**Background**

We publish teaching materials for nurseries and primary schools, and sell by catalogue at a price fixed for two school years. Teachers want to introduce programming before children can read, and without a screen. We need a button-programmed floor robot for children from three up. The child keys in a route and the robot drives it over our printed maps.

**Goals**

- Nine commands: forward, back, left, right, play, repeat, record, dance, clear. Each takes at most 3 N.
- One map square in 2 s or less. After a quarter turn the body is still centred within 5 mm, and after eight squares within 15 mm.
- It recognises the optical code printed on the map beneath it, speaks, and records a message.
- Lights show the programme and the charge. A child sees at a glance which way it faces.
- 3.5 hours of use per charge.
- A child can fit accessories of up to 50 g at the sides without a tool.

**Constraints**

- 60,000 a year, at a factory cost of at most €16.
- Map squares are 100 mm, and folds stand up to 1.5 mm high. The robot fits within one square, is at most 70 mm high and weighs under 200 g.
- A child leans on it with 100 N. It falls 0.9 m onto hard floors.
- EN 71-1 and EN IEC 62115 apply. Fingers and hair stay out of moving parts, and the battery is reached only with a tool.
- It charges from USB-C at 5 V. A school caretaker can change the battery with a screwdriver.
- The maker is a plastics moulder with an assembly hall. Its toolroom builds no slides into moulds for pieces longer than 80 mm. Assembly is by hand, with screwdrivers and simple bench fixtures.

---

## What the map and the child ask

The map sets the geometry. The robot must turn about its own middle, read the code at that point and cross 1.5 mm folds. The child sets the loads: 100 N on top, possibly all over one wheel, and a fall of 0.9 m.

The worst drive case is a wheel climbing a fold with 50 g clipped to its side. The robot then weighs 2.2 N, and that wheel carries about 1.4 N. The lever is √(15² − 13.5²) = 6.5 mm, so it needs about 9 mN·m.

## Turning on the spot

| Choice | Option | Result |
|---|---|---|
| Axle position | 23 mm behind the middle | A quarter turn moves the body's middle by 23 × √2 = 33 mm; loses |
| | **2 mm ahead of the middle** | 2.8 mm; chosen |
| Drive | Wheels on the shafts of two motors in line | 2 × 32 = 64 mm of motor in the 51 mm between the hubs; loses |
| | Wheels on the shafts of motors side by side | The 12 mm wide motors put the wheels out of line, so they scrub in turns; loses |
| | **One motor ahead, one behind, each with a spur stage to a common axle line** | Fits; chosen |
| Cell | Flat in the tail, at y = 25 | 17 g moved by 55 mm shifts the centre of mass 5.3 mm back, behind the axle; loses |
| | **Upright in the nose** | Centre of mass about 3.4 mm ahead of the axle (estimate); chosen |
| Shell joint | Low, near the belly | Eyes, side sockets and port become closed holes that need slides; loses |
| | **Level, 31 mm up, through the eye centres** | Each opening is two half notches; chosen |

The code reader looks down exactly between the wheels, so a turn doesn't carry it off its spot.

## Staying upright on three skids

A 9 mm skid under the chin carries 1.72 N × 3.4/26 = 0.22 N. The nose would lift at 9.81 × 3.4/28 = 1.2 m/s². Starts are ramped over 0.2 s, which is 73/0.2 = 0.37 m/s².

Two tail skids hang 2.2 mm above the floor. When the front skid rises over a 1.5 mm fold, the tail drops by 1.5 × 33/26 = 1.9 mm and still clears the floor by 0.3 mm.

## Wheel drive

Each wheel has a 3 V N20 gear motor with encoder, 60 rpm and 100:1, then 14 to 18 teeth at module 0.7.

- **Torque:** 45 × 18/14 × 0.9 = 52 mN·m steadily, against 9 needed. Stall gives about 190.
- **Speed:** 60 × 14/18 = 47 rpm unloaded. On 30 mm wheels that is 73 mm/s.
- **Measuring:** at seven pulses a motor turn, a wheel turn gives 900 pulses, or 0.1 mm each.
- **Teeth:** 170 mN·m at a 4.9 mm pitch radius is 35 N. It acts 0.9 mm above a root 0.96 mm thick and 3.9 mm wide, which gives about 53 MPa. With the load further out on the tooth it nears acetal's strength, and the roots are drawn sharp, which adds a notch: they need a radius. Both gears at stall are to be tested.
- **Axle:** each 2.95 mm steel axle runs in two sintered bushes, so a leaning child loads these and not the gearbox. With all 100 N on one wheel, 5 mm outside the outer bush's middle, the stress is 500/2.52 = 198 MPa, which cold-drawn C10C bears, as it yields at about 300.

The gears run in a case that splits in the plane of the axles. Motors and axles are laid in from above. Hoods cover the wheels.

## Nine keys on one mat

Nine bought tact switches would each need a return spring for a stroke that a small hand can feel. One silicone mat with nine domes and carbon pills does both jobs and saves cost. A dome snaps at about 2 N and closes its contact after about 1.2 mm of the 2 mm stroke. The hollow head of the dome gives over the rest, so a tilted key still closes.

The four direction keys are arrowheads that point away from the middle. They come from one mould in four colours.

## Face, lights and sides

Two lit eye rings with black domes show the front. Their flanges are trapped between the shells. Eight round windows and four slots on top are one moulded strip of light pipes over a black baffle.

Each side has a blind pocket for a keyed peg and two barbed blades. A plain panel fills it, and an accessory with the same peg takes its place. With the panel off, nothing opens to the inside.

## Pieces and processes

At 60,000 a year, moulds pay for every plastic piece.

| Pieces | Material | Process | What it asks of the shape |
|---|---|---|---|
| Lower and upper shell | ABS | Injection moulding | 2.1 mm walls, draft, no slides |
| Side panels | ABS | Injection moulding | Two small slides behind the barbs |
| Keys, pupils, baffle, switch cap | ABS | Injection moulding | Key gates on the hidden flange |
| Drive frame and cover, cell cradle | ABS | Injection moulding | Open seats, all in the line of draw |
| Eye rings, window strip | PC | Injection moulding | Gates on hidden edges |
| Pinions, wheel hubs | Acetal | Injection moulding | Pinion gated on its face, hub under the tyre |
| Wheel gears | PA6 | Injection moulding | Gate on the sunk web, off the thrust face |
| Key mat, tyres, microphone boot | Silicone | Compression moulding | Only the tyre has an undercut, which strips off the core |
| Axles | Steel C10C | Cold heading, then a milled flat | Knurl under the gear |
| Cell pads | Foam | Die cutting | Flat outline |
| Three boards | FR4 | Etched and reflowed | – |

Bought: gear motors, bushes, code reader, cell, loudspeaker, microphone, carbon pills, connectors, power switch and 20 thread-forming screws of 2 mm.

## Power and leads

An 800 mAh cell holds 0.8 × 3.7 = 2.96 Wh. At an estimated mean of 0.8 W that is 3.7 hours when new. It stands between foam pads in a smooth-walled cradle, with 0.4 mm a side to swell.

Plug-in leads run from the main board to motors, cell, eyes and loudspeaker. Flat cables serve the reader and the key board. The key board's cable is 120 mm long and lies in three folds, so the top can lie on its back behind the base while it is latched.

## Building and opening it

1. Lay loudspeaker, drive frame, motors and axles into the lower shell, all from above.
2. Screw on drive cover, reader and cradle. Add cell and main board, and plug in the leads.
3. Drop in the eyes and the eye board.
4. Build the top face down: window strip, baffle, keys, mat and key board.
5. Latch the flat cable, close the halves, drive four screws from below and click on the panels.

To change the cell, the caretaker pulls off the side panels, which bridge the joint, undoes those four screws, turns the top back, unplugs the cell and lifts it out. The pads stick to the cradle and the key board, not to the cell.

## Check against the brief

- **Nine commands, 3 N:** nine keys; 2 N by design, to be tested.
- **One square in 2 s:** met, about 1.6 s with the ramps; 9 of 190 mN·m slows the motor by only 5 %.
- **Centred within 5 mm after a turn:** the layout takes 2.8 mm; the rest is to be tested.
- **15 mm after eight squares:** to be tested, after calibrating each robot.
- **Map code, speech, recording:** reader, loudspeaker and microphone are fitted; to be tested.
- **Lights and facing:** twelve lamps on top and lit eyes are laid out; what a child sees at a glance is to be tested.
- **3.5 hours:** to be tested; the estimated draw gives 3.7, a thin margin for an ageing cell. At 80 % of its capacity it lasts 3.0, so the draw must fall to 0.67 W or the cell grow.
- **50 g accessories:** with the weight at the socket's middle, the centre of mass stays about 2.2 mm ahead of the axle. An accessory whose own centre lies more than about 10 mm behind that tips the robot onto its tail skids, or 4 mm with one on each side; their drawings must set this limit. Panels should pull off with 5 to 10 N, to be tested.
- **Size:** met at rest, against 100 and 70 mm; 88.6 mm wide, 92.5 long over the switch knob, 63.2 high.
- **Under 200 g:** met at an estimated 175 g.
- **1.5 mm folds:** to be tested. Torque suffices, but the front skid's 2.6 mm edge meets a sharp fold at 65°; whether the tyres grip enough must be worked out, or the edge eased. The fairings beside the wheels, 12.5 mm in radius, end 15 + 0.25 − 12.5 = 2.75 mm above the floor, counting the tyre's growth as it is stretched on the rim. That is 1.25 mm above a fold that misses the tyre. A tilt with the other wheel on a fold takes 1.5 × 4.4/56 = 0.1 mm, which leaves 1.1 mm for the soft tyre's sag. A radius of 13.5 mm would spare only 0.25 mm for both, and the fold could scrape them. The smaller fairings bare 1 mm more of each wheel, so fingers and hair are to be tested with them.
- **100 N:** the axle bears it; drive cover, screws and shells are to be tested.
- **0.9 m fall, fingers and hair, EN 71-1, EN IEC 62115:** to be tested.
- **No slides over 80 mm:** met; only the 51 mm side panels have them.
- **Hand assembly:** screwdrivers do most; press fits and staked pupils need bench fixtures, not yet designed.
- **Battery behind a tool, changed with a screwdriver:** met, behind four case screws.
- **USB-C:** met; 5 V feeds the charger 0.5 A.
- **€16:** not costed, which must be done before release. Slide-free shells, one arrow mould, like drives left and right, and the single mat serve it.

Weak spots that stay open:

- The central axle means that a press on the middle or rear row rocks the robot back by about 4° onto its tail skids. Climbing a full fold can do the same. The buyer must be asked whether it may rock; if not, the tail skids need springs.
- In a turn the rear corners swing about 53 mm from the axle's middle, slightly past the square. Unless the buyer allows that, they must come in by about 3 mm.
- There is no clutch. A child who leans hard on the robot and scrubs it along fast can overload the gears. A slipping clutch must be added.

design.py (build123d, millimetres) builds the pieces and their assembly, and ends with product, the parts list, where each made piece names the folder of its shop programs. Its other words: bodies: what moves as one, the first standing still; joins: how the copies of a body hold; joints: a tree, each at 0 in the pose drawn; holds_by: the pair that keeps a setting, or hand, or load; stops: copies that meet at the end of a range; couples: gears, screws, belts and cables; rolls: how it runs on the floor; cables: drawn only; order: each copy with the way it comes from, and how far; show: about six seconds of the product at work; set: formed after fitting; along: threaded on before the wire is fixed; bends: pressed aside as the other moves; carries: the load of its use; yearly: how many are made in a year; spec: the ratings, loads, sizes and flows of such a product; drives: what moves each axis; tools: tool points with their payload. Part 1 of 2:

FILE: design.py
"""Button-programmed coding robot: two driven wheels and three skids under a moulded shell with nine keys and two lit eyes."""
import functools
import math
from bisect import bisect
from itertools import accumulate

from build123d import *


# Shell. The eyes look to -y; heights are measured from the floor.
WIDTH, LENGTH, SEAM_Z, BELLY_Z, CROWN_Z = 81, 91, 31, 5.5, 60.2
WALL, DRAFT = 2.1, 0.6
PLAY, LEAD_IN = 0.1, 0.4  # the least room a side between mouldings that slip together, and the chamfer that guides them
# A cushion: half width, half length, rise, half sizes of the flat at its pole, fullness of (plan, pole, side, end)
UPPER = (WIDTH / 2, LENGTH / 2, CROWN_Z - SEAM_Z, 3, 3.4, (3.9, 3.6, 4.3, 2.9))
LOWER = (WIDTH / 2, LENGTH / 2, BELLY_Z - SEAM_Z, 20, 22, (3.9, 3.5, 5, 3.6))
SEAM_GAP, SEAM_DEPTH = 0.25, 0.5
LIP_H, LIP_IN, LIP_PLAY = 2.3, 1.05, 0.15
TOWERS = [(x, y) for x in (-29.5, 29.5) for y in (-25.5, 23)]  # the four case screws
TOWER_Z, TOWER_D, TOWER_BORE, TOWER_FLOOR = 44, 6.6, 4.2, 1.5
SCREW_D, BOSS_D, PILOT_D, CLEAR_D, RIB_T = 2, 4.4, 1.6, 2.3, 1.2
SKID_Y, SKID_D, SKID_EDGE, SKID_BLEND, SKID_WALL = -28, 9, 2.6, 1.2, 1.6
# Two tail skids take a press on the rear keys. They stand so high that the front skid can rise over a map fold of 1.5.
TAIL_SKIDS, TAIL_SKID_D, TAIL_SKID_Z = [(-19, 31), (19, 31)], 7.5, 2.2

# Eyes. Depths are measured in from the ring's rim.
EYE_X, EYE_Y, EYE_YAW, EYE_D = 14.5, -44.6, 5, 21.5
PUPIL_D, PUPIL_EDGE, PUPIL_RISE, PUPIL_WALL = 17.3, 1.3, 2.2, 1.3
EYE_FLANGE_D, FLANGE_LEAD, EYE_FLOOR, EYE_BACK, STEM_D, STAKE_D, STAKE_H = 24, 0.3, 2.8, 4, 2, 3.4, 0.8
EYE_RIB_Y, EYE_BOARD_X, EYE_BOARD_Y, EYE_BOARD, EYE_BOARD_NOTCH = -38.3, 23, -36.3, (52, 26, 1), 1.5
EYE_RIBS, EYE_RIB_GAP = (-3.5, 0, 3.5), 10  # ribs that take a push on an eye: across from its middle, and from the seam to their tips
BOARD_RIB_GAP = 9.5  # from the seam to the tips of the eye board's ribs
EYE_LEADS, EYE_LEAD_D = [(-24.3, 4 + k * 2) for k in (-1, 0, 1)], 0.8  # solder holes in the eye board

# Side panels
PANEL_X, PANEL_WALL = 39.6, 1.6
PANEL = (25.3, 17, 4.7, 2.4, 1.6, (3.2, 2.3, 2.5, 2.5))
PEG_W, PEG_H, PEG_L = 18, 7, 4  # keyed peg
CATCH_Y, CATCH_T, CATCH_W, CATCH_X, CATCH_DEPTH = 12, 1.4, 3.5, 34.7, 0.5  # barbed detent blades either side of it
CATCH_RAMP = CATCH_DEPTH / math.tan(math.radians(30))  # barbs and ridges slope at 30 degrees both ways
CATCH_NECK, CATCH_CREST, CATCH_TIP = -1.2, CATCH_X - PANEL_X - CATCH_RAMP, CATCH_X - PANEL_X - 2.2  # in from the panel's rim
NAIL_X, NAIL_W, NAIL_DEPTH = 9, 10, 1.2  # two finger-nail notches behind the lower rim
POCKET_X, POCKET_RIBS = 31.1, (-6, 6)  # a wall shuts each socket off from the inside; ribs bear the peg

# Keys and lamps
KEY_Y, KEY_PITCH, KEY_PLAY, KEY_EDGE, KEY_CROWN = 3.2, 17, 0.2, 1.2, 30
PLAY_W, PLAY_N, ROUND_D = 13.7, 3.3, 9.2
ARROW_TIP, ARROW_BACK, ARROW_SIDE = 6.4, -5.9, [(3.1, 5.6), (5.4, 3.3), (6.65, 0.1), (6.8, -2.8), (5.6, -5), (3.1, -5.75)]
PLAY_TOP, ARROW_TOP, ROUND_TOP = 63.2, 62.7, 61.9
KEY_WALL, KEY_FLANGE, KEY_FLANGE_T, LUG_W = 1.1, 0.9, 1, 1.4
# A dome snaps through at 2 N and closes its contact at 1.1 N, after 1.15 of the stroke; the rest lets a tilted key reach that far.
KEY_TRAVEL, KEY_PRELOAD, PILL_GAP = 2, 0.2, 1.4
LUG_H = KEY_TRAVEL + 1  # a round key's lug stays in its slot when the key is pressed home
DOME_CUP, DOME_NECK = 2.2, 2.6  # the dome's head is hollow down to its neck, so that it gives in the overtravel
KEY_SPOTS = [(i * KEY_PITCH, KEY_Y + j * KEY_PITCH) for j in (-1, 0, 1) for i in (-1, 0, 1)]
LAMP_D, LAMP_PITCH, LAMP_Y, LAMP_SUNK, LAMP_BLEND = 3.4, 5.4, -28.6, 0.45, 0.3
LAMP_SPOTS = [((k - 3.5) * LAMP_PITCH, LAMP_Y) for k in range(8)]
GAUGE_SLOT, GAUGE_PITCH, GAUGE_Y = (3.1, 1.3), 4.75, -23.3
GAUGE_SPOTS = [((k - 1.5) * GAUGE_PITCH, GAUGE_Y) for k in range(4)]
MIC_SPOT, MIC_HOLE, MIC_MOUTH = (-16.7, -23.6), 1.3, 2.3
MIC_D, MIC_H, MIC_DUCT, BOOT_D, BOOT_Z, BOOT_SQUEEZE = 4, 1.5, 2.5, 5.2, 55.4, 0.7
TOP_Z, TOP_BOARD, BOARD_T = 51, (-23, 23, -33, 27), 1.2  # upper face and outline of the key board
TOP_SCREWS = [(i * 10, KEY_Y + j * 10) for i in (-1, 1) for j in (-1, 1)]
MAT_W, MAT_T, MAT_HOLE, DOME_D, DOME_HEAD, DOME_H, PILL_D, PILL_T = 46, 1, 4.3, 6.4, 3.8, 4.4, 3, 0.5
KEY_Z = TOP_Z + MAT_T + KEY_TRAVEL  # underside of the key flanges
BAFFLE_H, STRIP_T, STRIP_PINS, PIN_D, STRIP_HOLE = 2.4, 1.2, [(-10.9, -24.9), (10.9, -24.9)], 1.6, 1.9

# Drive. x is measured from the middle of the robot, y from the axle.
AXLE_Y, WHEEL_D, TRACK = -2, 30, 56  # the wheels are mostly inside the shell
AXLE_Z = WHEEL_D / 2
FAIRING_X, FAIRING_R, FAIRING_BLEND = 32.4, 12.5, 1.5  # the radius lets a map fold of 1.5 pass under, with room for the tyre's sag
WHEEL_SLOT = (5.7, 27.6, 1.2)  # the opening in the belly: across, along, corner radius
TYRE_W, RIM_D, HUB_W, BEAD, TYRE_STRETCH = 4.4, 25.6, 5, (1.4, 0.7), 0.025
WELL_R, WELL_X = 15.8, (25, 30.9)  # room round each wheel
MODULE, PINION_TEETH, GEAR_TEETH, BACKLASH = 0.7, 14, 18, 0.15
CENTRES = MODULE * (PINION_TEETH + GEAR_TEETH) / 2
GEAR_X, GEAR_W, GEAR_HUB, PINION_X, PINION_W = 16.9, 3.9, 1.6, 16.7, 4.5
GEAR_BOSS_R, GEAR_RIM_R, GEAR_RECESS = 2.8, 4.3, 1  # the wheel gear's web is sunk between hub and rim
AXLE_D, AXLE_FLAT, AXLE_X, AXLE_L, AXLE_FLAT_L, AXLE_LEAD, PRESS = 2.95, 2.45, 10.8, 19.4, 4.7, 0.3, 0.08
BUSH_BORE, BUSH_D, BUSH_L, BUSH_FLANGE, BUSH_T, BUSH_X = 3, 6, 4, 9, 1.5, (13.6, 22.5)
MOTOR_X, MOTOR_W, MOTOR_H, GEARBOX_L, CAN_L, MOTOR_L = 15, 12, 10, 9, 15, 32  # N20 with encoder
SHAFT_D, SHAFT_FLAT, SHAFT_L = 3, 2.5, 10
ENCODER_X = MOTOR_X - GEARBOX_L - CAN_L - 2.5
CASE_Y, CASE_X, CASE_STEP, CASE_T, COVER_H, EAR_T, COVER_EAR_T = 18.5, 18.8, 8.5, 1.2, 8.5, 2.2, 2
SPIGOT = 1  # how deep a boss of the shell enters the ear that it locates
DRIVE_SCREWS = [(21.4, -20.8), (-21.4, 20.8), (-21.4, -12.5), (21.4, 12.5)]
GUSSET_X, GUSSET_T = 2.6, 1  # either side of a screw's head
DRIVE_PINS = [(-21.4, -16.6), (21.4, 16.6)]
READER_D, READER_Z, READER_SCREWS = 7.6, 3, [(-7, 0), (7, 0)]
READER_TOP = AXLE_Z + COVER_H

MAIN_Z, MAIN_BOARD = 29.4, (-22, 22, -9, 41.7)  # upper face and outline of the main board
MAIN_TAB = (5, -19)  # inner front corner of the tab that carries the motor supply
MAIN_SCREWS = [(-18, -5), (18, -5), (-18, 37), (18, 37)]
LEAD_WINDOW = (11.5, AXLE_Y + CENTRES, 4.6, 10)  # the right motor's plug passes the main board here
USB_X, USB_Y, USB_SHELL, USB_EDGE = 8, 40.8, (8.94, 6.8, 3.2), 43  # USB Type-C receptacle
USB_MOUTH, USB_ROOM = (8.4, 2.6), (13, 7)  # USB Type-C: mouth, and room for the plug's moulding
SWITCH_X, SWITCH_Y, SWITCH_BODY, SWITCH_TRAVEL, KNOB, KNOB_L = -9, 39.6, (8.6, 4.4, 4.4), 2, (4, 4), 3.9
SWITCH_Z = MAIN_Z + SWITCH_BODY[2] / 2
SWITCH_PINS, SWITCH_LEGS, LEVER, CAP_GAP = (-2, 0, 2), (-4.1, 4.1), (2, 2, 4), 0.15  # C&K OS102011MA1Q; the cap seats on the lever's tip
# Cell and loudspeaker sit in the nose, which puts the centre of mass 3 ahead of the axle and keeps the front skid down.
SPEAKER, SPEAKER_H, SPEAKER_Y, SPEAKER_Z, GASKET_W = (35, 16, 4), 4.5, -29, 13.5, 1.3
SPEAKER_RIM = 1.2  # a 0.5 frame on a 1 mm foam gasket, which is drawn as the cradle squeezes it, to 0.7
GRILLE_XS, GRILLE_Y, GRILLE_SLOT = (7.6, 10.7, 13.8), -25, (2, 5)  # either side of the skid and behind it
CELL, CELL_Y, CELL_PLAY, CELL_BOARD = (41.5, 8, 25), -30, (0.6, 0.4), (4.5, 3.6)  # it may swell by a tenth
CRADLE_Z, CRADLE_H, CRADLE_WALL, CRADLE_FLOOR = SPEAKER_Z + SPEAKER_H, 26.5, 1.5, 1.2
CRADLE_SCREWS = [(-25.4, -31.5), (25.4, -31.5)]
CRADLE_EAR_T = 3.2
TIE_Z, TIE_R, TIE_ROOT_R = CRADLE_Z - 0.3, 0.8, 0.5  # the ribs that tie the cradle's bosses: their top, corners and roots
BRACE_X, BRACE_H, BRACE_TOE, BRACE_GAP = 15.7, 20, 2.5, 0.2  # two braces on the cradle's back; their toes reach over the drive cover
TAPE, TAPE_X, TAPE_R = (32, 6, 4), -2, 1  # foam under and over the cell, squeezed to 2.8 between cradle and key board
CELL_Z = (CRADLE_Z + CRADLE_FLOOR + TOP_Z - BOARD_T - CELL[2]) / 2
PLUG_PITCH, SOCKET_H, PLUG_H, FLAT_PITCH, FLAT_SOCKET = 1.25, 4.05, 7.3, 0.5, (5.6, 2)  # JST GH and FFC sockets
WAYS = {2: "Two", 3: "Three", 5: "Five", 6: "Six"}
# Sockets on the main board: x, y, turn, ways
SOCKETS = {"cell": (10, -4.8, 0, 5), "eyes": (-9.7, -4.8, 0, 3), "left motor": (-18.2, 6, 270, 6),
           "right motor": (18.2, AXLE_Y + CENTRES, 90, 6), "speaker": (-18.2, 20, 270, 2)}
READER_FLAT, KEY_FLAT, TOP_FLAT = (0, -5.2, 0, 6), (0, 4.6, 180, 14), (0, KEY_Y, 180, 14)

STANDING, HANGING = (Align.CENTER, Align.CENTER, Align.MIN), (Align.CENTER, Align.CENTER, Align.MAX)
SIDES = (1, -1)  # the robot's left and right


def lean(height, draft=DRAFT):
    return abs(height) * math.tan(math.radians(draft))


def post(x, y, d, root, tip, draft=DRAFT):
    """A round boss or core pin of diameter d at its tip, thicker toward its root."""
    return Solid.make_cone(d / 2 + lean(tip - root, draft), d / 2, abs(tip - root),
                           Plane((x, y, root), x_dir=(0.8, 0.6, 0), z_dir=(0, 0, tip - root)))


def pin(x, y, d, root, tip):
    """A locating pin or boss with a lead-in at its tip."""
    with BuildPart() as stud:
        add(post(x, y, d, root, tip))
        chamfer(stud.edges().sort_by(Axis.Z)[-1 if tip > root else 0], LEAD_IN)
    return stud.part


def lead_in(x, y, z, length, turn=0):
    """What a chamfer takes from a level edge through that point, which runs along y or is turned from there."""
    side = LEAD_IN * math.sqrt(2)
    return Pos(x, y, z) * Rot(0, 0, turn) * Rot(0, 45, 0) * block(-side / 2, side / 2, -length / 2, length / 2, -side / 2, side / 2)


def drafted(corners, root, tip):
    """A prism with these corners at its root, thinner toward its tip."""
    clockwise = sum(x0 * y1 - x1 * y0 for (x0, y0), (x1, y1) in zip(corners, [*corners[1:], corners[0]])) < 0
    face = Face(Wire.make_polygon([(x, y, root) for x, y in (corners[::-1] if clockwise else corners)]))
    return Solid.extrude_taper(face if tip > root else -face, (0, 0, tip - root), DRAFT)


def rib(x0, x1, y0, y1, root, tip):
    """A rib or pocket that spans x0 to x1 and y0 to y1 at its tip, thicker toward its root."""
    more = lean(tip - root)
    (x0, x1), (y0, y1) = sorted((x0, x1)), sorted((y0, y1))
    return drafted([(x0 - more, y0 - more), (x1 + more, y0 - more), (x1 + more, y1 + more), (x0 - more, y1 + more)], root, tip)


def block(x0, x1, y0, y1, z0, z1):
    return Solid.make_box(abs(x1 - x0), abs(y1 - y0), abs(z1 - z0), Plane((min(x0, x1), min(y0, y1), min(z0, z1))))


def roller(d, x0, x1, y=0, z=0):
    """A cylinder along x."""
    return Solid.make_cylinder(d / 2, abs(x1 - x0), Plane((min(x0, x1), y, z), x_dir=(0, 0.6, 0.8), z_dir=(1, 0, 0)))


def loop(points):
    return Wire([Edge.make_spline([Vector(*p) for p in points], periodic=True, parameters=list(range(len(points) + 1)))])


def squircle(a, b, n, count=32):
    """A closed curve between an ellipse (n = 2) and a rectangle, with half sizes a and b."""
    turns = [math.radians(33 + 360 * k / count) for k in range(count)]
    reach = [(abs(math.cos(t)) ** n + abs(math.sin(t)) ** n) ** (-1 / n) for t in turns]
    return loop([(a * r * math.cos(t), b * r * math.sin(t)) for t, r in zip(turns, reach)])


@functools.cache
def cushion(form, base=0, inset=0, past=0, rows=17):
    """A crowned solid lofted from the height base to its pole, inset from the true skin, and run on past its base by some rows."""
    half_x, half_y, rise, flat_x, flat_y, fullness = form
    n, pole, side, end = (power * (1 + 0.025 * inset) for power in fullness)
    high = abs(rise) - inset

    def row(t):
        across = lambda half, flat, power: flat + (half - inset - flat - lean(high, 1) * t) * (1 - max(t, 0) ** power) ** (1 / pole)
        return across(half_x, flat_x, side), across(half_y, flat_y, end), base + math.copysign(high, rise) * t

    fine = [1 - (1 - k / 2000) ** pole for k in range(2001)]
    run = [0, *accumulate(math.dist(row(p)[1:], row(q)[1:]) for p, q in zip(fine, fine[1:]))]
    step = run[-1] / rows
    levels = [-k * step / high for k in range(past, 0, -1)] + [fine[bisect(run, k * step) - 1] for k in range(rows)] + [1]
    return Solid.make_loft([Pos(0, 0, z) * squircle(a, b, n) for a, b, z in map(row, levels)])


def skin(half, inset=0, past=0):
    return cushion(half, SEAM_Z, inset, past)


def tapered(outline, z0, z1, grow=0, draft=1):
    """A solid on outline(grow) at z0 that narrows toward z1."""
    return Solid.make_loft([Pos(0, 0, z0) * outline(grow), Pos(0, 0, z1) * outline(grow - lean(z1 - z0, draft))], ruled=True)


def oblong(wide, long, radius):
    """The outline of a rectangle with round corners."""
    def outline(grow):
        square = Wire.make_rect(wide + 2 * grow, long + 2 * grow)
        return square.fillet_2d(radius + grow, square.vertices())
    return outline


def seam_outline(grow):
    return squircle(WIDTH / 2 + grow, LENGTH / 2 + grow, UPPER[-1][0] * (1 - 0.025 * grow))


def play_outline(grow):
    return squircle(PLAY_W / 2 + grow, PLAY_W / 2 + grow, PLAY_N)


def arrow_outline(grow, count=20):
    points = [(0, ARROW_BACK), *ARROW_SIDE[::-1], (0, ARROW_TIP)]
    flank = Edge.make_spline([Vector(p) + Vector(p).normalized() * grow for p in points], tangents=[Vector(1, 0), Vector(-1, 0)], scale=False)
    half = [flank @ ((k + 0.5) / count) for k in range(count)]
    return loop([*half, *[(-p.X, p.Y) for p in half[::-1]]])


def round_outline(grow):
    return Wire.make_circle(ROUND_D / 2 + grow)


# Where the keys stand, each turned to point away from the middle
KEY_MIDDLE = Pos(0, KEY_Y, 0)
ARROW_PLACES = [KEY_MIDDLE * Rot(0, 0, turn) * Pos(0, KEY_PITCH, 0) for turn in (180, 270, 0, 90)]  # front, left, rear, right
ROUND_PLACES = [KEY_MIDDLE * Rot(0, 0, turn) * Pos(0, KEY_PITCH * math.sqrt(2), 0) for turn in (225, 135, 315, 45)]
KEY_FIELD = [(KEY_MIDDLE, play_outline), *[(p, arrow_outline) for p in ARROW_PLACES], *[(p, round_outline) for p in ROUND_PLACES]]
EYE_PLACES = [Pos(s * EYE_X, EYE_Y, SEAM_Z) * Rot(0, 0, s * EYE_YAW) * Rot(90, 0, 0) for s in SIDES]
HALF_TURNS = (Rot(0, 0, 0), Rot(0, 0, 180))  # the right side is the left one turned about the upright axis
DRIVE = Pos(0, AXLE_Y, AXLE_Z)


def lip_plug(inset, spare, lead=0):
    """The half lap between the shells, left out at the eyes, the side sockets and the rear openings. lead chamfers its top."""
    eye, low, high = EYE_FLANGE_D / 2 + 1 + spare, SEAM_Z - 5, SEAM_Z + 5
    gaps = [block(s * EYE_X - eye, s * EYE_X + eye, -LENGTH, -30, low, high) for s in SIDES]
    gaps += [block(s * 30, s * WIDTH, -CATCH_Y - 3 - spare, CATCH_Y + 3 + spare, low, high) for s in SIDES]
    gaps += [block(-17 - spare, 17 + spare, 30, LENGTH, low, high)]
    foot, top = SEAM_Z - 0.5, SEAM_Z + LIP_H - spare
    rows = [(foot, 0), (top - 2 * lead, 0), (top, lead)] if lead else [(foot, 0), (top, 0)]
    return Solid.make_loft([Pos(0, 0, z) * seam_outline(-inset - lean(z - foot, 1) - less) for z, less in rows], ruled=True).cut(*gaps)


def eye_ribs(root):
    """Ribs in both shells that hold the eyes and the eye board."""
    way = math.copysign(1, root - SEAM_Z)
    spots = [*[(EYE_X + x, EYE_RIB_Y, EYE_RIB_GAP) for x in EYE_RIBS], (EYE_BOARD_X, EYE_BOARD_Y + 1.3, BOARD_RIB_GAP)]
    return [rib(s * x - RIB_T / 2, s * x + RIB_T / 2, -LENGTH / 2, y, root, SEAM_Z + way * gap) for s in SIDES for x, y, gap in spots]


def socket_pockets(root, front, rear):
    """One shell's half of the blind pockets behind the side panels: a back wall, two end walls with detent ridges, and ribs for the peg."""
    way, more, middle = math.copysign(1, root - SEAM_Z), lean(root - SEAM_Z), POCKET_X + RIB_T / 2
    face, back, half = CATCH_Y + PLAY - more, CATCH_Y + PLAY + RIB_T + more, 0.15 + more / 4
    ridge = [(WIDTH / 2, face), (CATCH_X + half + CATCH_RAMP, face), (CATCH_X + half, face - CATCH_DEPTH), (CATCH_X - half, face - CATCH_DEPTH),
             (CATCH_X - half - CATCH_RAMP, face), (middle, face), (middle, back), (WIDTH / 2, back)]
    return [*[rib(s * POCKET_X, s * (POCKET_X + RIB_T), front, rear, root, SEAM_Z) for s in SIDES],
            *[drafted([(s * x, t * y) for x, y in ridge], root, SEAM_Z) for s in SIDES for t in SIDES],
            *[rib(s * middle, s * WIDTH / 2, y - RIB_T / 2, y + RIB_T / 2, root, SEAM_Z + way * (PEG_H / 2 + PLAY))
              for s in SIDES for y in POCKET_RIBS]]


def rear_window(x, z, size, radius, y0, y1):
    with BuildSketch(Plane.XZ.offset(-y0)) as window:
        with Locations((x, z)):
            RectangleRounded(*size, radius)
    return Solid.extrude(window.sketch.face(), (0, y1 - y0, 0))


def seam_openings(way, reach=5):
    """What crosses the seam, as it is cut from the shell above (1) or below (-1): eyes, side sockets, USB-C port and power switch."""
    seats = [p * Rot(0, 0, -90 * way) * Pos(0, 0, -EYE_BACK) * Solid.make_cylinder(EYE_D / 2 + PLAY, EYE_BACK + reach) for p in EYE_PLACES]
    sockets = [rib(s * (WIDTH / 2 - 2.6), s * (WIDTH / 2 + reach), -half - 0.15, half + 0.15, SEAM_Z - way * 3, SEAM_Z + way * (high / 2 + PLAY))
               for s in SIDES for half, high in ((CATCH_Y, CATCH_W + 0.4), (PEG_W / 2, PEG_H))]  # the peg keys the panel
    rear, mouth = LENGTH / 2 + reach, USB_Y + USB_SHELL[1] / 2 + 0.2
    return [*seats, *sockets, rear_window(USB_X, SEAM_Z, USB_ROOM, 2.8, mouth, rear),
            rear_window(USB_X, SEAM_Z, (USB_SHELL[0] + 0.6, USB_SHELL[2] + 0.6), 1.5, USB_EDGE - 1, mouth + 0.5),
            rear_window(SWITCH_X, SWITCH_Z, (KNOB[0] + SWITCH_TRAVEL + 0.6, KNOB[1] + 0.6), 0.6, USB_EDGE - 1, rear)]


def eye_grooves(way):
    """Seats in the eye ribs for the rings' flanges and the eye board."""
    flange = Pos(0, 0, -EYE_BACK - PLAY) * Solid.make_cylinder(EYE_FLANGE_D / 2 + 2 * PLAY, EYE_BACK - EYE_FLOOR + 2 * PLAY)
    faces, reach = (EYE_BOARD_Y - EYE_BOARD[2] - 0.15, EYE_BOARD_Y + 0.15), EYE_BOARD[0] / 2
    slot = rib(-reach, reach, *faces, SEAM_Z, SEAM_Z + way * (EYE_BOARD[1] / 2 - EYE_BOARD_NOTCH + (way > 0) * 0.3))
    mouth = [lead_in(0, y, SEAM_Z + way * BOARD_RIB_GAP, 2 * reach, 90) for y in faces]
    return [*[p * Rot(0, 0, -90 * way) * flange for p in EYE_PLACES], slot, *mouth]


def lamp_holes(grow, z0, z1):
    """The eight round windows and the four slots of the charge gauge."""
    with BuildSketch(Plane.XY.offset(z0)) as holes:
        with Locations(*LAMP_SPOTS):
            Circle(LAMP_D / 2 + grow)
        with Locations(*GAUGE_SPOTS):
            SlotOverall(GAUGE_SLOT[0] + 2 * grow, GAUGE_SLOT[1] + 2 * grow)
    return [Solid.extrude_taper(face, (0, 0, z1 - z0), DRAFT) for face in holes.sketch.faces()]


@functools.cache
def make_upper_shell():
    seat, strip_top = KEY_Z + KEY_FLANGE_T, TOP_Z + BAFFLE_H + STRIP_T
    with BuildPart() as fittings:
        add([*eye_ribs(CROWN_Z), *socket_pockets(CROWN_Z, -CATCH_Y - 2, CATCH_Y + 2)])
        add([place * tapered(outline, CROWN_Z, seat, KEY_PLAY + 1.2) for place, outline in KEY_FIELD])  # collars that guide the keys
        add([post(x, y, BOSS_D + 0.2, CROWN_Z, TOWER_Z) for x, y in TOWERS])
        add([pin(x, y, BOSS_D - 0.2, CROWN_Z, TOP_Z) for x, y in TOP_SCREWS])  # they pass through the mat and locate it
        add([post(x, y, 2.8, CROWN_Z, strip_top) for x, y in STRIP_PINS])
        add([pin(x, y, PIN_D - 0.1, strip_top, TOP_Z - BOARD_T - LEAD_IN) for x, y in STRIP_PINS])
        add(post(*MIC_SPOT, MIC_DUCT + 2, CROWN_Z, BOOT_Z))
        add(skin(UPPER, WALL * 0.7, 1), mode=Mode.INTERSECT)
    with BuildPart() as shell:
        add(skin(UPPER))
        add(skin(UPPER, WALL, 1), mode=Mode.SUBTRACT)
        add(lamp_holes(PLAY, strip_top, CROWN_Z + 1), mode=Mode.SUBTRACT)
        # The windows' mouths are rounded; inside, that leads the light pipes in.
        fillet([edge for face in shell.faces() for wire in face.inner_wires() if wire.length < 20 for edge in wire.edges()], LAMP_BLEND)
        add(lip_plug(LIP_IN - LIP_PLAY, 0), mode=Mode.SUBTRACT)
        groove = block(-WIDTH, WIDTH, -LENGTH, LENGTH, SEAM_Z - 1, SEAM_Z + SEAM_GAP) - tapered(seam_outline, SEAM_Z + 1, SEAM_Z - 2, -SEAM_DEPTH)
        add(groove, mode=Mode.SUBTRACT)  # the seam line
        add(fittings.part)
        add(seam_openings(1), mode=Mode.SUBTRACT)
        add(eye_grooves(1), mode=Mode.SUBTRACT)
        add([place * tapered(outline, seat - 1, CROWN_Z + 1, KEY_PLAY + 0.04) for place, outline in KEY_FIELD], mode=Mode.SUBTRACT)
        lug_slot = rib(-LUG_W / 2 - 0.15, LUG_W / 2 + 0.15, -ROUND_D / 2 - 2, 0, seat - 1, seat + LUG_H + 0.3)
        add([place * lug_slot for place in ROUND_PLACES], mode=Mode.SUBTRACT)
        add(post(*MIC_SPOT, MIC_HOLE, BOOT_Z - 1, CROWN_Z + 1), mode=Mode.SUBTRACT)
        add(post(*MIC_SPOT, MIC_DUCT, BOOT_Z - 1, BOOT_Z + 1.8), mode=Mode.SUBTRACT)
        add(post(*MIC_SPOT, MIC_MOUTH - 1.2, CROWN_Z, CROWN_Z - 1.5, 45), mode=Mode.SUBTRACT)
        add([post(x, y, PILOT_D - 0.3, TOWER_Z, CROWN_Z) & skin(UPPER, WALL * 0.7, 1) for x, y in TOWERS], mode=Mode.SUBTRACT)
        add([post(x, y, PILOT_D - 0.1, TOP_Z, TOP_Z + 6.6) for x, y in TOP_SCREWS], mode=Mode.SUBTRACT)
    return shell.part


def skids(inset=0):
    """The round skids under the belly, or with inset the hollows in them."""
    with BuildPart() as studs:
        add(post(0, SKID_Y, SKID_D - 2 * inset, BELLY_Z + 6, inset, 1.5))
        add([post(x, y, TAIL_SKID_D - 2 * inset, BELLY_Z + 6, TAIL_SKID_Z + inset, 1.5) for x, y in TAIL_SKIDS])
        fillet([face.edge() for face in studs.faces().filter_by(Axis.Z) if face.center().Z < BELLY_Z], SKID_EDGE - inset * 0.8)
    return studs.part


def fairing():
    """A shallow cone about the axle; its lower arc stands out of the belly and shields the wheel's outer face."""
    with BuildPart() as disc:
        with BuildSketch() as section:
            Polygon((WELL_X[1] - 0.5, 0), (FAIRING_X + 0.6, 0), (FAIRING_X, FAIRING_R), (WELL_X[1] - 0.5, FAIRING_R), align=None)
            fillet(section.vertices().group_by(Axis.Y)[-1].sort_by(Axis.X)[-1], 0.7)
        revolve(axis=Axis.X)
    return disc.part


def wheel_slots(way):
    """Where the wheels pass through the belly: the well above (1) or the opening below (-1) the shell's floor."""
    floor, outer = BELLY_Z + WALL, WELL_X[1] - 0.1
    well = rib(WELL_X[0], outer, -2 * WELL_R, 2 * WELL_R, 1, floor - AXLE_Z) & roller(2 * WELL_R, 0, WIDTH / 2)
    opening = Pos((WELL_X[0] + outer) / 2, 0, -AXLE_Z) * tapered(oblong(*WHEEL_SLOT), 0, floor, lean(floor), DRAFT)
    return [DRIVE * turn * (well if way > 0 else opening) for turn in HALF_TURNS]


def speaker_seat():
    """The horn that carries the loudspeaker's gasket, with a guide at each corner."""
    wide, deep, radius = SPEAKER
    top = SPEAKER_Z + SPEAKER_RIM + 2 * LEAD_IN
    guide = rib(radius + PLAY + 0.02, radius + PLAY + RIB_T, -RIB_T / 2, RIB_T / 2, BELLY_Z, top) - lead_in(radius + PLAY, 0, top, 2 * RIB_T)
    with BuildPart() as seat:
        add(tapered(oblong(*SPEAKER), BELLY_Z, SPEAKER_Z, 2 * PLAY + lean(SPEAKER_Z - BELLY_Z), DRAFT))
        add(tapered(oblong(*SPEAKER), SPEAKER_Z, BELLY_Z, -GASKET_W, DRAFT), mode=Mode.SUBTRACT)
        add([Pos(i * (wide / 2 - radius), j * (deep / 2 - radius)) * Rot(0, 0, math.degrees(math.atan2(j, i))) * guide for i in SIDES for j in SIDES])
    return seat.part


def cradle_ties():
    """Three ribs tie each of the cradle's bosses to its tower, to the eye board's rib and to the side wall."""
    boss, tower, more = CRADLE_SCREWS[1], TOWERS[2], 2 * lean(TIE_Z - BELLY_Z)
    with BuildPart() as ties:
        with BuildSketch(Plane.XY.offset(BELLY_Z)):
            for end in (tower, (EYE_BOARD_X, EYE_BOARD_Y + 0.9), (WIDTH / 2, boss[1])):
                with Locations(Pos(*boss) * Rot(0, 0, math.degrees(math.atan2(end[1] - boss[1], end[0] - boss[0])))):
                    Rectangle(math.dist(boss, end), RIB_T + more, align=(Align.MIN, Align.CENTER))
            with Locations(boss):
                Circle((BOSS_D - 0.3 + more) / 2)
            with Locations(tower):
                Circle((TOWER_D - 0.1) / 2 + lean(TOWER_Z - BELLY_Z))
            offset(amount=TIE_R)
            offset(amount=-TIE_R)  # rounds the inside corners
        extrude(amount=TIE_Z - BELLY_Z, taper=DRAFT)
        mirror(about=Plane.YZ)
        add(skin(LOWER, WALL * 0.7, 7), mode=Mode.INTERSECT)
    return ties.part


def tower_bores():
    return [post(x, y, TOWER_BORE, 0, TOWER_Z - TOWER_FLOOR) for x, y in TOWERS]


@functools.cache
def make_lower_shell():
    floor, cradle_z, board_z, drive_z = BELLY_Z + WALL, CRADLE_Z + SPIGOT, MAIN_Z - BOARD_T, AXLE_Z - EAR_T + SPIGOT
    drive_bosses, well = [(x, AXLE_Y + y) for x, y in DRIVE_SCREWS], WELL_R + CASE_T
    with BuildPart() as outside:
        add(skin(LOWER))
        add(skids())
        fillet([e for e in outside.edges() if e.geom_type == GeomType.BSPLINE and e.length < 40 and e.bounding_box().max.Z < 9], SKID_BLEND)
        add([DRIVE * turn * Rot(90, 0, 0) * fairing() for turn in HALF_TURNS])
        fillet([e for e in outside.edges(Select.NEW) if e.geom_type == GeomType.BSPLINE], FAIRING_BLEND)
        add(lip_plug(LIP_IN, 0.3, LEAD_IN))
    with BuildPart() as fittings:
        add(eye_ribs(BELLY_Z))
        add(socket_pockets(BELLY_Z, AXLE_Y - well - 0.4, AXLE_Y + well + 0.4))  # their back walls close the wheel wells too
        add([post(x, y, TOWER_D, BELLY_Z, TOWER_Z) for x, y in TOWERS])
        add([pin(x, y, BOSS_D - 0.2, BELLY_Z, drive_z) for x, y in drive_bosses])
        add([pin(x, y, BOSS_D - 0.2, BELLY_Z, cradle_z) for x, y in CRADLE_SCREWS])
        add([post(x, y, BOSS_D - 0.2, BELLY_Z, board_z) for x, y in MAIN_SCREWS[2:]])
        add(Pos(0, SPEAKER_Y) * speaker_seat())
        add([rib(s * (WELL_X[0] + 0.3), s * (POCKET_X + RIB_T / 2), AXLE_Y - well, AXLE_Y + well, BELLY_Z, AXLE_Z) for s in SIDES])  # wheel wells
        add(skin(LOWER, WALL * 0.7, 7), mode=Mode.INTERSECT)
    with BuildPart() as shell:
        add(outside.part)
        add(skin(LOWER, WALL, 2), mode=Mode.SUBTRACT)
        add(cradle_ties())
        fillet(shell.edges(Select.NEW), TIE_ROOT_R)
        add(fittings.part)
        add(skids(SKID_WALL), mode=Mode.SUBTRACT)
        add(seam_openings(-1), mode=Mode.SUBTRACT)
        add(eye_grooves(-1), mode=Mode.SUBTRACT)
        add([*wheel_slots(1), *wheel_slots(-1), *tower_bores()], mode=Mode.SUBTRACT)
        with Locations(*[(x, y, TOWER_Z) for x, y in TOWERS]):
            Cylinder(CLEAR_D / 2, 4, mode=Mode.SUBTRACT)
        add([post(x, y, PILOT_D - 0.1, drive_z, floor) for x, y in drive_bosses], mode=Mode.SUBTRACT)
        add([post(x, y, PILOT_D - 0.1, board_z, board_z - 7) for x, y in MAIN_SCREWS[2:]], mode=Mode.SUBTRACT)
        add([post(x, y, PILOT_D - 0.1, cradle_z, floor + 2.5) for x, y in CRADLE_SCREWS], mode=Mode.SUBTRACT)
        with Locations((0, AXLE_Y, floor)):
            Cylinder(READER_D / 2 + 0.2, 6, mode=Mode.SUBTRACT)  # the reader's window
        with BuildSketch():  # loudspeaker grille
            with Locations(*[(s * x, GRILLE_Y) for s in SIDES for x in GRILLE_XS]):
                SlotOverall(*GRILLE_SLOT[::-1], rotation=90)
        extrude(amount=SPEAKER_Z - 1, mode=Mode.SUBTRACT)
    return shell.part


def nail_notches():
    """In the side panel's own frame."""
    return [rib(s * NAIL_X - NAIL_W / 2, s * NAIL_X + NAIL_W / 2, -PANEL[1] - 2, 4 - PANEL[1], -1, NAIL_DEPTH) for s in SIDES]


@functools.cache
def make_side_panel():
    """Its axis z points out of the robot, x lies along the robot."""
    a, b, rise, _, _, (n, *_) = PANEL
    root, neck, inner = rise - PANEL_WALL + 0.4, CATCH_Y - CATCH_DEPTH, CATCH_Y - CATCH_T - 0.02
    # thinner toward the barb, so that it bends evenly
    blade = [(inner - lean(root - CATCH_TIP), root), (CATCH_Y + lean(root), root), (CATCH_Y, -0.2), (neck, CATCH_NECK),
             (neck, CATCH_CREST + CATCH_RAMP), (CATCH_Y, CATCH_CREST), (CATCH_Y - 0.01, CATCH_CREST - 0.2),
             (neck - 0.1, CATCH_TIP), (inner, CATCH_TIP)]
    with BuildPart() as pegs:
        with BuildSketch(Plane.XZ):
            Polygon(*blade, align=None)
            mirror(about=Plane.YZ)
        extrude(amount=PEG_H, both=True)
        add(rib(-a, a, -CATCH_W / 2, CATCH_W / 2, root, CATCH_TIP - 0.3), mode=Mode.INTERSECT)
        add(rib(-PEG_W / 2, PEG_W / 2, 0.05 - PEG_H / 2, PEG_H / 2 - 0.05, root, -PEG_L))
        chamfer([e for e in pegs.edges() if abs(e.center().Z + PEG_L) < 0.01 and abs(e.center().X) < PEG_W / 2 + PLAY], LEAD_IN)
        # these bear on the shell
        add([rib(x - 0.5, x + 0.5, -PEG_H, PEG_H, root, WIDTH / 2 - PANEL_X - 0.05) for x in (-PEG_W / 2 + 2, PEG_W / 2 - 2)])
        add(rib(1.1 - PEG_W / 2, PEG_W / 2 - 1.1, 1.15 - PEG_H / 2, PEG_H / 2 - 1.15, -PEG_L, root), mode=Mode.SUBTRACT)
    with BuildPart() as panel:
        add(cushion(PANEL, rows=14))
        add(cushion(PANEL, 0, PANEL_WALL, 1, 14), mode=Mode.SUBTRACT)
        # the rim follows the shell
        add(Solid.make_loft([Pos(0, 0, z) * squircle(a - inset, b - inset, n) for z, inset in ((-0.05, 0.3), (0.4, 1.2))], ruled=True),
            mode=Mode.SUBTRACT)
        add(nail_notches(), mode=Mode.SUBTRACT)
        add(pegs.part)
    return panel.part


def make_eye_ring():
    r, seat = EYE_D / 2, PUPIL_D / 2 + PLAY
    with BuildPart() as ring:
        with BuildSketch(Plane.XZ) as section:
            Polygon((r - 0.03, 0), (r - 0.9, 0), (seat + 0.03, -PUPIL_EDGE), (seat, -EYE_FLOOR), (STEM_D / 2 + PLAY, -EYE_FLOOR),
                    (STEM_D / 2 + PLAY, -EYE_BACK),
                    (EYE_FLANGE_D / 2, -EYE_BACK), (EYE_FLANGE_D / 2, -EYE_FLOOR), (r, -EYE_FLOOR), align=None)
            lip = section.vertices().group_by(Axis.Y)[-1].sort_by(Axis.X)
            fillet(lip[1], 0.35)
            fillet(lip[0], 1.1)
            chamfer(section.vertices().group_by(Axis.X)[-1], FLANGE_LEAD)
        revolve(axis=Axis.Z)
    return ring.part


def make_pupil(staked=True):
    """A glossy dome whose stem is heat-staked behind the ring."""
    r, stem, top = PUPIL_D / 2, STEM_D / 2, PUPIL_RISE - PUPIL_EDGE
    ball = (r ** 2 + PUPIL_RISE ** 2) / (2 * PUPIL_RISE)
    under = lambda x: (x, top - ball + math.sqrt((ball - PUPIL_WALL) ** 2 - x ** 2))
    tip = -EYE_BACK - (STAKE_H if staked else STAKE_H * (STAKE_D / STEM_D) ** 2)
    head = [(stem, -EYE_BACK), (STAKE_D / 2, -EYE_BACK), (STAKE_D / 2, tip)] if staked else [(stem, -EYE_BACK), (stem - 0.02, tip)]
    with BuildPart() as pupil:
        with BuildSketch(Plane.XZ):
            with BuildLine():
                RadiusArc((0, top), (r - 0.02, -PUPIL_EDGE), ball)
                Polyline((r - 0.02, -PUPIL_EDGE), (r, -EYE_FLOOR), (r - 1.1, -EYE_FLOOR), under(r - 1.12))
                RadiusArc(under(stem + 0.04), under(r - 1.12), ball - PUPIL_WALL)
                Polyline(under(stem + 0.04), *head, (0, tip), (0, top))
            make_face()
        revolve(axis=Axis.Z)
    return pupil.part


def key_cap(outline, top):
    """A hollow cap on a flange, with a cross-shaped plunger that presses on its dome of the mat. z = 0 is the flange's underside."""
    high = top - KEY_Z
    crown = lambda inset: Pos(0, 0, high - KEY_CROWN) * Rot(0, 90, 0) * Solid.make_sphere(KEY_CROWN - inset)
    with BuildPart() as key:
        add(tapered(outline, KEY_FLANGE_T, high + 1) & crown(0))
        fillet(key.faces().filter_by(GeomType.SPHERE).edges(), KEY_EDGE)
        add(tapered(outline, 0, KEY_FLANGE_T, KEY_FLANGE))
        add(tapered(outline, -0.1, high, -KEY_WALL) & crown(KEY_WALL + 0.2), mode=Mode.SUBTRACT)
        arm = rib(-DOME_HEAD / 2, DOME_HEAD / 2, -KEY_WALL / 2, KEY_WALL / 2, high - 1, TOP_Z + DOME_H - KEY_PRELOAD - KEY_Z)
        add([arm, Rot(0, 0, 90) * arm])
    return key.part


def make_play_key():
    return key_cap(play_outline, PLAY_TOP)


@functools.cache
def make_arrow_key():
    return key_cap(arrow_outline, ARROW_TOP)


def make_round_key():
    with BuildPart() as key:
        add(key_cap(round_outline, ROUND_TOP))
        # keeps the key from turning
        add(rib(-LUG_W / 2, LUG_W / 2, 0.5 - ROUND_D / 2, 0.2 - ROUND_D / 2 - KEY_FLANGE, KEY_FLANGE_T - 0.1, KEY_FLANGE_T + LUG_H))
    return key.part


def make_key_mat():
    """Nine collapsing domes on a sheet; each carries a carbon pill over its contact on the key board."""
    head, foot, pill_top = DOME_HEAD / 2, DOME_D / 2, PILL_GAP + PILL_T
    with BuildPart() as dome:
        with BuildSketch(Plane.XZ):
            Polygon((0, DOME_NECK), (DOME_CUP / 2 - 0.05, DOME_NECK), (DOME_CUP / 2, DOME_H), (head - 0.05, DOME_H), (head, DOME_NECK),
                    (foot, MAT_T), (foot, 0), (foot - 0.45, 0), (foot - 0.55, MAT_T - 0.1), (head - 0.2, DOME_NECK - 0.55),
                    (head - 0.25, pill_top), (0, pill_top), align=None)
        revolve(axis=Axis.Z)
    with BuildPart() as mat:
        with BuildSketch():
            RectangleRounded(MAT_W, MAT_W, 4)
            with GridLocations(KEY_PITCH, KEY_PITCH, 3, 3):
                Circle(foot - 0.2, mode=Mode.SUBTRACT)
            with Locations(*[(x, y - KEY_Y) for x, y in TOP_SCREWS]):
                Circle(MAT_HOLE / 2, mode=Mode.SUBTRACT)
        extrude(amount=MAT_T)
        with GridLocations(KEY_PITCH, KEY_PITCH, 3, 3):
            add(dome.part)
        with GridLocations(KEY_PITCH, KEY_PITCH, 2, 3):
            Box(KEY_PITCH - 2 * foot + 2, 1, 0.6, mode=Mode.SUBTRACT)  # air ways between the domes
    return mat.part


def lamp_plate():
    """The outline that the window strip and the light baffle share."""
    with BuildSketch() as plate:
        with Locations((0, LAMP_Y)):
            Rectangle(2 * LAMP_SPOTS[-1][0] + 5.8, 4.8)
        with Locations((0, (LAMP_Y + GAUGE_Y + 1.9) / 2)):
            Rectangle(2 * STRIP_PINS[1][0] + 4, GAUGE_Y + 1.9 - LAMP_Y)
        fillet(plate.vertices(), 0.8)
        with Locations(*STRIP_PINS):
            Circle(PIN_D / 2 + 0.1, mode=Mode.SUBTRACT)
    return plate.sketch


@functools.cache
def make_window_strip():
    base = TOP_Z + BAFFLE_H
    with BuildPart() as strip:
        add(lamp_holes(-0.06, base + STRIP_T, CROWN_Z))  # light pipes
        add(skin(UPPER, LAMP_SUNK), mode=Mode.INTERSECT)
        extrude(Pos(0, 0, base) * lamp_plate(), amount=STRIP_T)
    return strip.part


def make_light_baffle():
    with BuildPart() as baffle:
        extrude(lamp_plate(), amount=BAFFLE_H)
        with BuildSketch():
            with Locations(*LAMP_SPOTS):
                RectangleRounded(3.6, 2.8, 0.3)
            with Locations(*GAUGE_SPOTS):
                RectangleRounded(3.3, 1.8, 0.3)
        extrude(amount=BAFFLE_H, mode=Mode.SUBTRACT)
    return baffle.part


def make_microphone_boot():
    high, bore = BOOT_Z - TOP_Z + BOOT_SQUEEZE, 0.95 * MIC_D / 2  # squeezed against the shell, stretched on the capsule
    with BuildPart() as boot:
        with BuildSketch(Plane.XZ):
            Polygon((bore, 0), (BOOT_D / 2, 0), (BOOT_D / 2 - 0.05, MIC_H + 0.6), (2.15, MIC_H + 1.3), (2.1, high), (MIC_DUCT / 2, high),
                    (MIC_DUCT / 2 + 0.05, MIC_H), (bore - 0.02, MIC_H), align=None)
        revolve(axis=Axis.Z)
    return boot.part


def case_outline(inset):
    """The gear case from above; one motor lies ahead of the axles and one behind."""
    half = [(WELL_X[0] - inset * 2, inset - CASE_Y), (WELL_X[0] - inset * 2, CASE_STEP - inset), (CASE_X - inset, CASE_STEP - inset),
            (CASE_X - inset, CASE_Y - inset)]
    return half + [(-x, -y) for x, y in half]


def wall_seats():
    """The bores for the bushes and the ways for the motor shafts, out through the gear case's side walls."""
    seats = roller(BUSH_D, AXLE_X - 0.5, WELL_X[0] + 1), roller(SHAFT_D + 0.8, PINION_X, WELL_X[0] + 1, -CENTRES)
    return [turn * seat for turn in HALF_TURNS for seat in seats]

def case_half(way, high):
    """One half of the gear case, above (1) or below (-1) the axles, with its seats for two motors and four bushes."""
    floor, near, far = way * (high - CASE_T), MOTOR_W / 2 - CENTRES + 0.1, -CASE_Y + 0.5
    bush_l = BUSH_L - BUSH_T
    with BuildPart() as half:
        add(drafted(case_outline(0), 0, way * high))
        add(drafted(case_outline(CASE_T - 0.05), 0, floor), mode=Mode.SUBTRACT)
        for turn in HALF_TURNS:
            add(turn * rib(BUSH_X[0] - bush_l + 0.1, BUSH_X[0] - 0.05, near, BUSH_FLANGE / 2, floor, 0))  # inner bearing wall
            add(turn * rib(BUSH_X[1] + 0.05, BUSH_X[1] + 1, -BUSH_FLANGE / 2, BUSH_FLANGE / 2, floor, 0))  # outer thrust pad
            add(turn * rib(MOTOR_X + 0.1, MOTOR_X + 0.1 + RIB_T, far, near - 0.1, floor, 0))  # the gearbox seats against this
            for x in (MOTOR_X - GEARBOX_L - 0.1, MOTOR_X - GEARBOX_L - CAN_L + 3):  # saddles under the motor's can
                add(turn * rib(x - RIB_T, x, far, near + 1.1, floor, 0))
            if high - CASE_T > MOTOR_H / 2 + 0.1:  # a rib bears on the motor's flat
                add(turn * rib(MOTOR_X - GEARBOX_L - CAN_L + 2.5, MOTOR_X + 0.5, -CENTRES - RIB_T / 2, -CENTRES + RIB_T / 2, floor,
                               way * MOTOR_H / 2))
            add(turn * (roller(MOTOR_W + 0.1, ENCODER_X, MOTOR_X - GEARBOX_L, -CENTRES) & block(-20, 20, -20, 0, -MOTOR_H / 2, MOTOR_H / 2)),
                mode=Mode.SUBTRACT)
            add(turn * roller(4.4, MOTOR_X, PINION_X, -CENTRES), mode=Mode.SUBTRACT)
            # Lead-ins for the bushes' flanges and the gearbox; bushes and can find their half-round seats by their own curve.
            add([turn * lead_in(x, 0, 0, BUSH_FLANGE + 1) for x in (BUSH_X[0] - 0.05, BUSH_X[1] + 0.05)], mode=Mode.SUBTRACT)
            add([turn * lead_in(x, -CENTRES + 0.25, 0, MOTOR_W + 0.5) for x in (MOTOR_X + 0.1, MOTOR_X - GEARBOX_L - 0.1)], mode=Mode.SUBTRACT)
        add(wall_seats(), mode=Mode.SUBTRACT)
    return half.part


def case_ears(thick):
    """Four screw ears in the parting plane of the gear case."""
    with BuildPart() as ears:
        with BuildSketch():
            for s in SIDES:
                with Locations((s * DRIVE_SCREWS[0][0], s * (DRIVE_SCREWS[0][1] + 0.1))):
                    RectangleRounded(6.4, 6.4, 1.5)
                with Locations((s * (WELL_X[0] + CASE_X - 0.8) / 2, s * (CASE_Y + CASE_STEP - 0.5) / 2)):
                    Rectangle(WELL_X[0] - CASE_X + 0.2, CASE_Y - CASE_STEP + 0.5)
            with Locations(*DRIVE_SCREWS):
                Circle(CLEAR_D / 2, mode=Mode.SUBTRACT)
        extrude(amount=thick)
    return ears.part


@functools.cache
def make_drive_frame():
    high = MOTOR_H / 2 + CASE_T
    with BuildPart() as frame:
        add([case_half(-1, high), case_ears(-EAR_T)])
        with Locations(*[(x, y, -EAR_T) for x, y in DRIVE_SCREWS]):
            Cylinder(BOSS_D / 2, SPIGOT, align=STANDING, mode=Mode.SUBTRACT)  # the shell's bosses locate here
        with Locations(*DRIVE_PINS):
            Cylinder(PIN_D / 2 + PLAY, 2 * EAR_T, mode=Mode.SUBTRACT)
        Cylinder(READER_D / 2 + 0.2, 2 * high, mode=Mode.SUBTRACT)
        for turn in HALF_TURNS:  # the gears dip through the floor
            add(turn * block(PINION_X - 0.3, PINION_X + PINION_W + 0.4, -CENTRES - 3, 5.8, -high, -MOTOR_H / 2), mode=Mode.SUBTRACT)
    return frame.part


def cover_pilots():
    """Pilot holes for the screws of the reader and of the main board's front end."""
    return ([post(x, y, PILOT_D - 0.1, COVER_H, COVER_H - 6) for x, y in READER_SCREWS]
            + [post(x, y - AXLE_Y, PILOT_D - 0.1, MAIN_Z - BOARD_T - AXLE_Z, COVER_H - CASE_T - 0.1) for x, y in MAIN_SCREWS[:2]])


def hood_rooms():
    """The room for each wheel under the cover; the shell's wall closes its outer side."""
    room = roller(2 * WELL_R, 0, WIDTH / 2) & rib(WELL_X[0] + 0.1, WIDTH, -20, 20, -1, WELL_R + CASE_T)
    return [turn * room for turn in HALF_TURNS]


def ear_gussets():
    """They brace the two screw ears that stand out from the cover's end walls."""
    (x, y), wall = DRIVE_SCREWS[0], CASE_T / 2 - CASE_Y
    with BuildPart() as wedge:
        with BuildSketch(Plane.YZ):
            Polygon((wall, COVER_EAR_T), (y - 1, COVER_EAR_T), (wall, COVER_H), align=None)
        extrude(amount=WELL_X[0])
    gussets = [wedge.part & rib(u - GUSSET_T / 2, u + GUSSET_T / 2, y - 2, 0, COVER_EAR_T, COVER_H) for u in (x - GUSSET_X, x + GUSSET_X)]
    return [turn * gusset for turn in HALF_TURNS for gusset in gussets]


@functools.cache
def make_drive_cover():
    board = MAIN_Z - BOARD_T - AXLE_Z
    hood = WELL_R + CASE_T
    with BuildPart() as hoods:
        for turn in HALF_TURNS:
            add(turn * (roller(2 * hood, 0, WIDTH / 2) & rib(WELL_X[0] - CASE_T + 0.2, WELL_X[1] - 0.3, -20, 20, 0, hood + 1)))
        add(drafted(case_outline(0.5), -1, COVER_H - 0.5), mode=Mode.SUBTRACT)
    with BuildPart() as cover:
        add([case_half(1, COVER_H), case_ears(COVER_EAR_T), hoods.part, *ear_gussets()])
        add(hood_rooms(), mode=Mode.SUBTRACT)
        for turn in HALF_TURNS:  # ways out for the motors' leads
            add(turn * block(ENCODER_X - 2.3, ENCODER_X + 2.3, -CENTRES - 4.8, -CENTRES + 4.8, MOTOR_H / 2, COVER_H), mode=Mode.SUBTRACT)
        add([pin(x, y, PIN_D - 0.05, 0, -EAR_T) for x, y in DRIVE_PINS])
        add([post(x, y, BOSS_D - 0.2, COVER_H - 0.5, COVER_H - 5.8) for x, y in READER_SCREWS])
        add([post(x, y - AXLE_Y, BOSS_D - 0.2, COVER_H, board) for x, y in MAIN_SCREWS[:2]])
        add([*wall_seats(), *cover_pilots()], mode=Mode.SUBTRACT)
        with Locations((0, 0, COVER_H)):
            Cylinder(READER_D / 2 + 0.1, 2 * CASE_T + 0.2, mode=Mode.SUBTRACT)
    return cover.part


def gear_outline(teeth):
    """Involute teeth of 20 degrees, radial below the base circle; one points along +x."""
    pitch = MODULE * teeth / 2
    base, root, tip = pitch * math.cos(math.radians(20)), pitch - 1.25 * MODULE, pitch + MODULE
    involute = lambda r: math.tan(t := math.acos(min(base / r, 1))) - t
    half = lambda r: (math.pi * MODULE - BACKLASH) / (4 * pitch) + involute(pitch) - involute(r)
    at = lambda r, k, side: (r * math.cos(t := 2 * math.pi * k / teeth + side * half(r)), r * math.sin(t))
    with BuildSketch() as outline:
        with BuildLine():
            for k in range(teeth):
                ThreePointArc(at(base, k, -1), at(pitch, k, -1), at(tip, k, -1))
                Line(at(tip, k, -1), at(tip, k, 1))
                ThreePointArc(at(tip, k, 1), at(pitch, k, 1), at(base, k, 1))
                Polyline(at(base, k, 1), at(root, k, 1), at(root, k + 1, -1), at(base, k + 1, -1))
        make_face()
    return outline.sketch


def d_bore(d, flat, z0, z1):
    """A bore with its flat toward +y, and a lead-in at z0."""
    bore = Solid.make_cylinder(d / 2, z1 - z0, Plane((0, 0, z0))) - block(-d, d, flat - d / 2, d, z0 - 1, z1 + 1)
    return bore + Solid.make_cone(d / 2 + 0.3, flat - d / 2 - 0.1, d - flat + 0.4, Plane((0, 0, z0)))


def make_pinion():
    with BuildPart() as pinion:
        extrude(gear_outline(PINION_TEETH), amount=PINION_W)
        add(d_bore(SHAFT_D - PRESS, SHAFT_FLAT - PRESS, 0, PINION_W), mode=Mode.SUBTRACT)
    return pinion.part


def make_wheel_gear():
    bore = AXLE_D / 2 - PRESS / 2
    with BuildPart() as gear:
        extrude(Rot(0, 0, 180 / GEAR_TEETH) * gear_outline(GEAR_TEETH), amount=GEAR_W)
        Cylinder(GEAR_BOSS_R, GEAR_HUB, align=HANGING)
        for z in (0, GEAR_W - GEAR_RECESS):
            with BuildSketch(Plane.XY.offset(z)):
                Circle(GEAR_RIM_R)
                Circle(GEAR_BOSS_R, mode=Mode.SUBTRACT)
            extrude(amount=GEAR_RECESS, mode=Mode.SUBTRACT)
        Cylinder(bore, 4 * GEAR_W, mode=Mode.SUBTRACT)
        with Locations((0, 0, GEAR_W)):
            Cone(bore, bore + 0.3, 0.3, align=HANGING, mode=Mode.SUBTRACT)
    return gear.part


def make_axle():
    """A pin with a flat for the wheel."""
    # The header knurls it under the gear; it is drawn smooth there
    with BuildPart() as axle:
        Cylinder(AXLE_D / 2, AXLE_L, align=STANDING)
        chamfer(axle.edges().filter_by(GeomType.CIRCLE), AXLE_LEAD)
        add(block(-2, 2, AXLE_FLAT - AXLE_D / 2, 2, AXLE_L - AXLE_FLAT_L, AXLE_L), mode=Mode.SUBTRACT)
    return axle.part


def make_wheel_hub():
    """z = 0 is the middle of the tread, where a bead on the rim keys the tyre."""
    r, half, (bead_w, bead_h) = RIM_D / 2, HUB_W / 2, BEAD
    with BuildPart() as hub:
        with BuildSketch(Plane.XZ):
            Polygon((0, 0), (r + bead_h, 0), (r + bead_h - 0.05, bead_w / 2), (r, bead_w / 2), (r - 0.02, TYRE_W / 2), (r - 1.3, TYRE_W / 2),
                    (r - 1.35, 0.7),
                    (3.05, 0.7), (3, half), (0, half), align=None)
            mirror(about=Plane.YZ.rotated((0, 0, 90)))
        revolve(axis=Axis.Z)
        split(bisect_by=Plane.XY.offset(TYRE_W / 2), keep=Keep.BOTTOM)  # the outer face is flush with the tyre
        with PolarLocations(7.3, 5):
            Cylinder(2.4, HUB_W, mode=Mode.SUBTRACT)
        add(d_bore(AXLE_D - PRESS, AXLE_FLAT - PRESS, -half, half), mode=Mode.SUBTRACT)
    return hub.part


def make_tyre():
    # It is drawn as moulded; stretched on the rim, its tread grows by 0.25 all round
    with BuildPart() as tyre:
        Cylinder(WHEEL_D / 2, TYRE_W)
        fillet(tyre.edges().filter_by(GeomType.CIRCLE), 1)
        Cylinder(RIM_D / 2 / (1 + TYRE_STRETCH), TYRE_W, mode=Mode.SUBTRACT)
        Cylinder(RIM_D / 2 + BEAD[1] - 0.1, BEAD[0], mode=Mode.SUBTRACT)
    return tyre.part


def cradle_outline(grow):
    """The cell's room from above, round at the end where its thin protection board lies."""
    long, deep = (size + 2 * (play + grow) for size, play in zip(CELL, CELL_PLAY))
    with BuildSketch() as outline:
        Rectangle(long, deep)
        fillet(outline.vertices().group_by(Axis.X)[0], 1 + grow)
        fillet(outline.vertices().group_by(Axis.X)[-1], deep / 2 - 0.3)
    return outline.sketch.face().outer_wire()


def brace_underside():
    """A brace's lower edge as (y, z): from the foot of the cradle's rear wall up to the heel, and along the toe."""
    cover, roof = AXLE_Y - CASE_Y - CELL_Y, AXLE_Z + COVER_H - CRADLE_Z
    return [(CELL[1] / 2 + CELL_PLAY[1] + CRADLE_WALL, 0), (cover - LEAD_IN, roof + BRACE_GAP), (cover + BRACE_TOE, roof + BRACE_GAP)]


def cradle_braces():
    """In a fall their toes land on the drive cover, so that the cell can't tip aft over its two screws and crush the loudspeaker."""
    (wall, _), _, (tip, toe) = underside = brace_underside()
    root = wall - CRADLE_WALL / 2
    with BuildPart() as wedge:
        with BuildSketch(Plane.YZ):
            Polygon((root, 0), *underside, (tip - lean(RIB_T), toe + RIB_T), (root, BRACE_H), align=None)
        extrude(amount=WIDTH / 2, both=True)
    return [wedge.part & rib(s * BRACE_X - RIB_T / 2, s * BRACE_X + RIB_T / 2, 0, tip + 1, 0, BRACE_H) for s in SIDES]


def make_cell_cradle():
    """A smooth-walled well that shields the pouch. Its floor, at z = 0, bears on the loudspeaker's magnet."""
    (left, y), (right, _) = ears = [(x, y - CELL_Y) for x, y in CRADLE_SCREWS]
    with BuildPart() as cradle:
        with BuildSketch():
            with Locations((0, y)):
                SlotCenterToCenter(right - left, BOSS_D + 2)
        extrude(amount=CRADLE_EAR_T, taper=DRAFT)
        add(tapered(cradle_outline, 0, CRADLE_H, CRADLE_WALL, DRAFT))
        add(cradle_braces())
        add(tapered(cradle_outline, CRADLE_H, CRADLE_FLOOR, lean(CRADLE_H - CRADLE_FLOOR), DRAFT), mode=Mode.SUBTRACT)
        chamfer(cradle.faces().sort_by(Axis.Z)[-1].inner_wires()[0].edges(), LEAD_IN)
        with Locations(*ears):
            Cylinder(CLEAR_D / 2, CRADLE_EAR_T, align=STANDING, mode=Mode.SUBTRACT)
            Cylinder(BOSS_D / 2, SPIGOT, align=STANDING, mode=Mode.SUBTRACT)  # the shell's bosses locate here
    return cradle.part


def make_switch_cap():
    """z = 0 is the face toward the switch; the knob stands out through the shell."""
    with BuildPart() as cap:
        with BuildSketch():
            RectangleRounded(KNOB[0] + 2 * SWITCH_TRAVEL + 1.5, KNOB[1] + 2, 1)
        extrude(amount=1.1)
        with BuildSketch(Plane.XY.offset(1.1)):
            RectangleRounded(*KNOB, 0.6)
        with BuildSketch(Plane.XY.offset(1.1 + KNOB_L)):
            RectangleRounded(*[size - 2 * lean(KNOB_L, 1) for size in KNOB], 0.55)
        loft(ruled=True)
        fillet(cap.edges().group_by(Axis.Z)[-1], 0.4)
        Box(LEVER[0] - PRESS, LEVER[1] + 0.1, LEVER[2] - CAP_GAP, align=STANDING, mode=Mode.SUBTRACT)
        chamfer(cap.faces().sort_by(Axis.Z)[0].inner_wires()[0].edges(), LEAD_IN)
    return cap.part
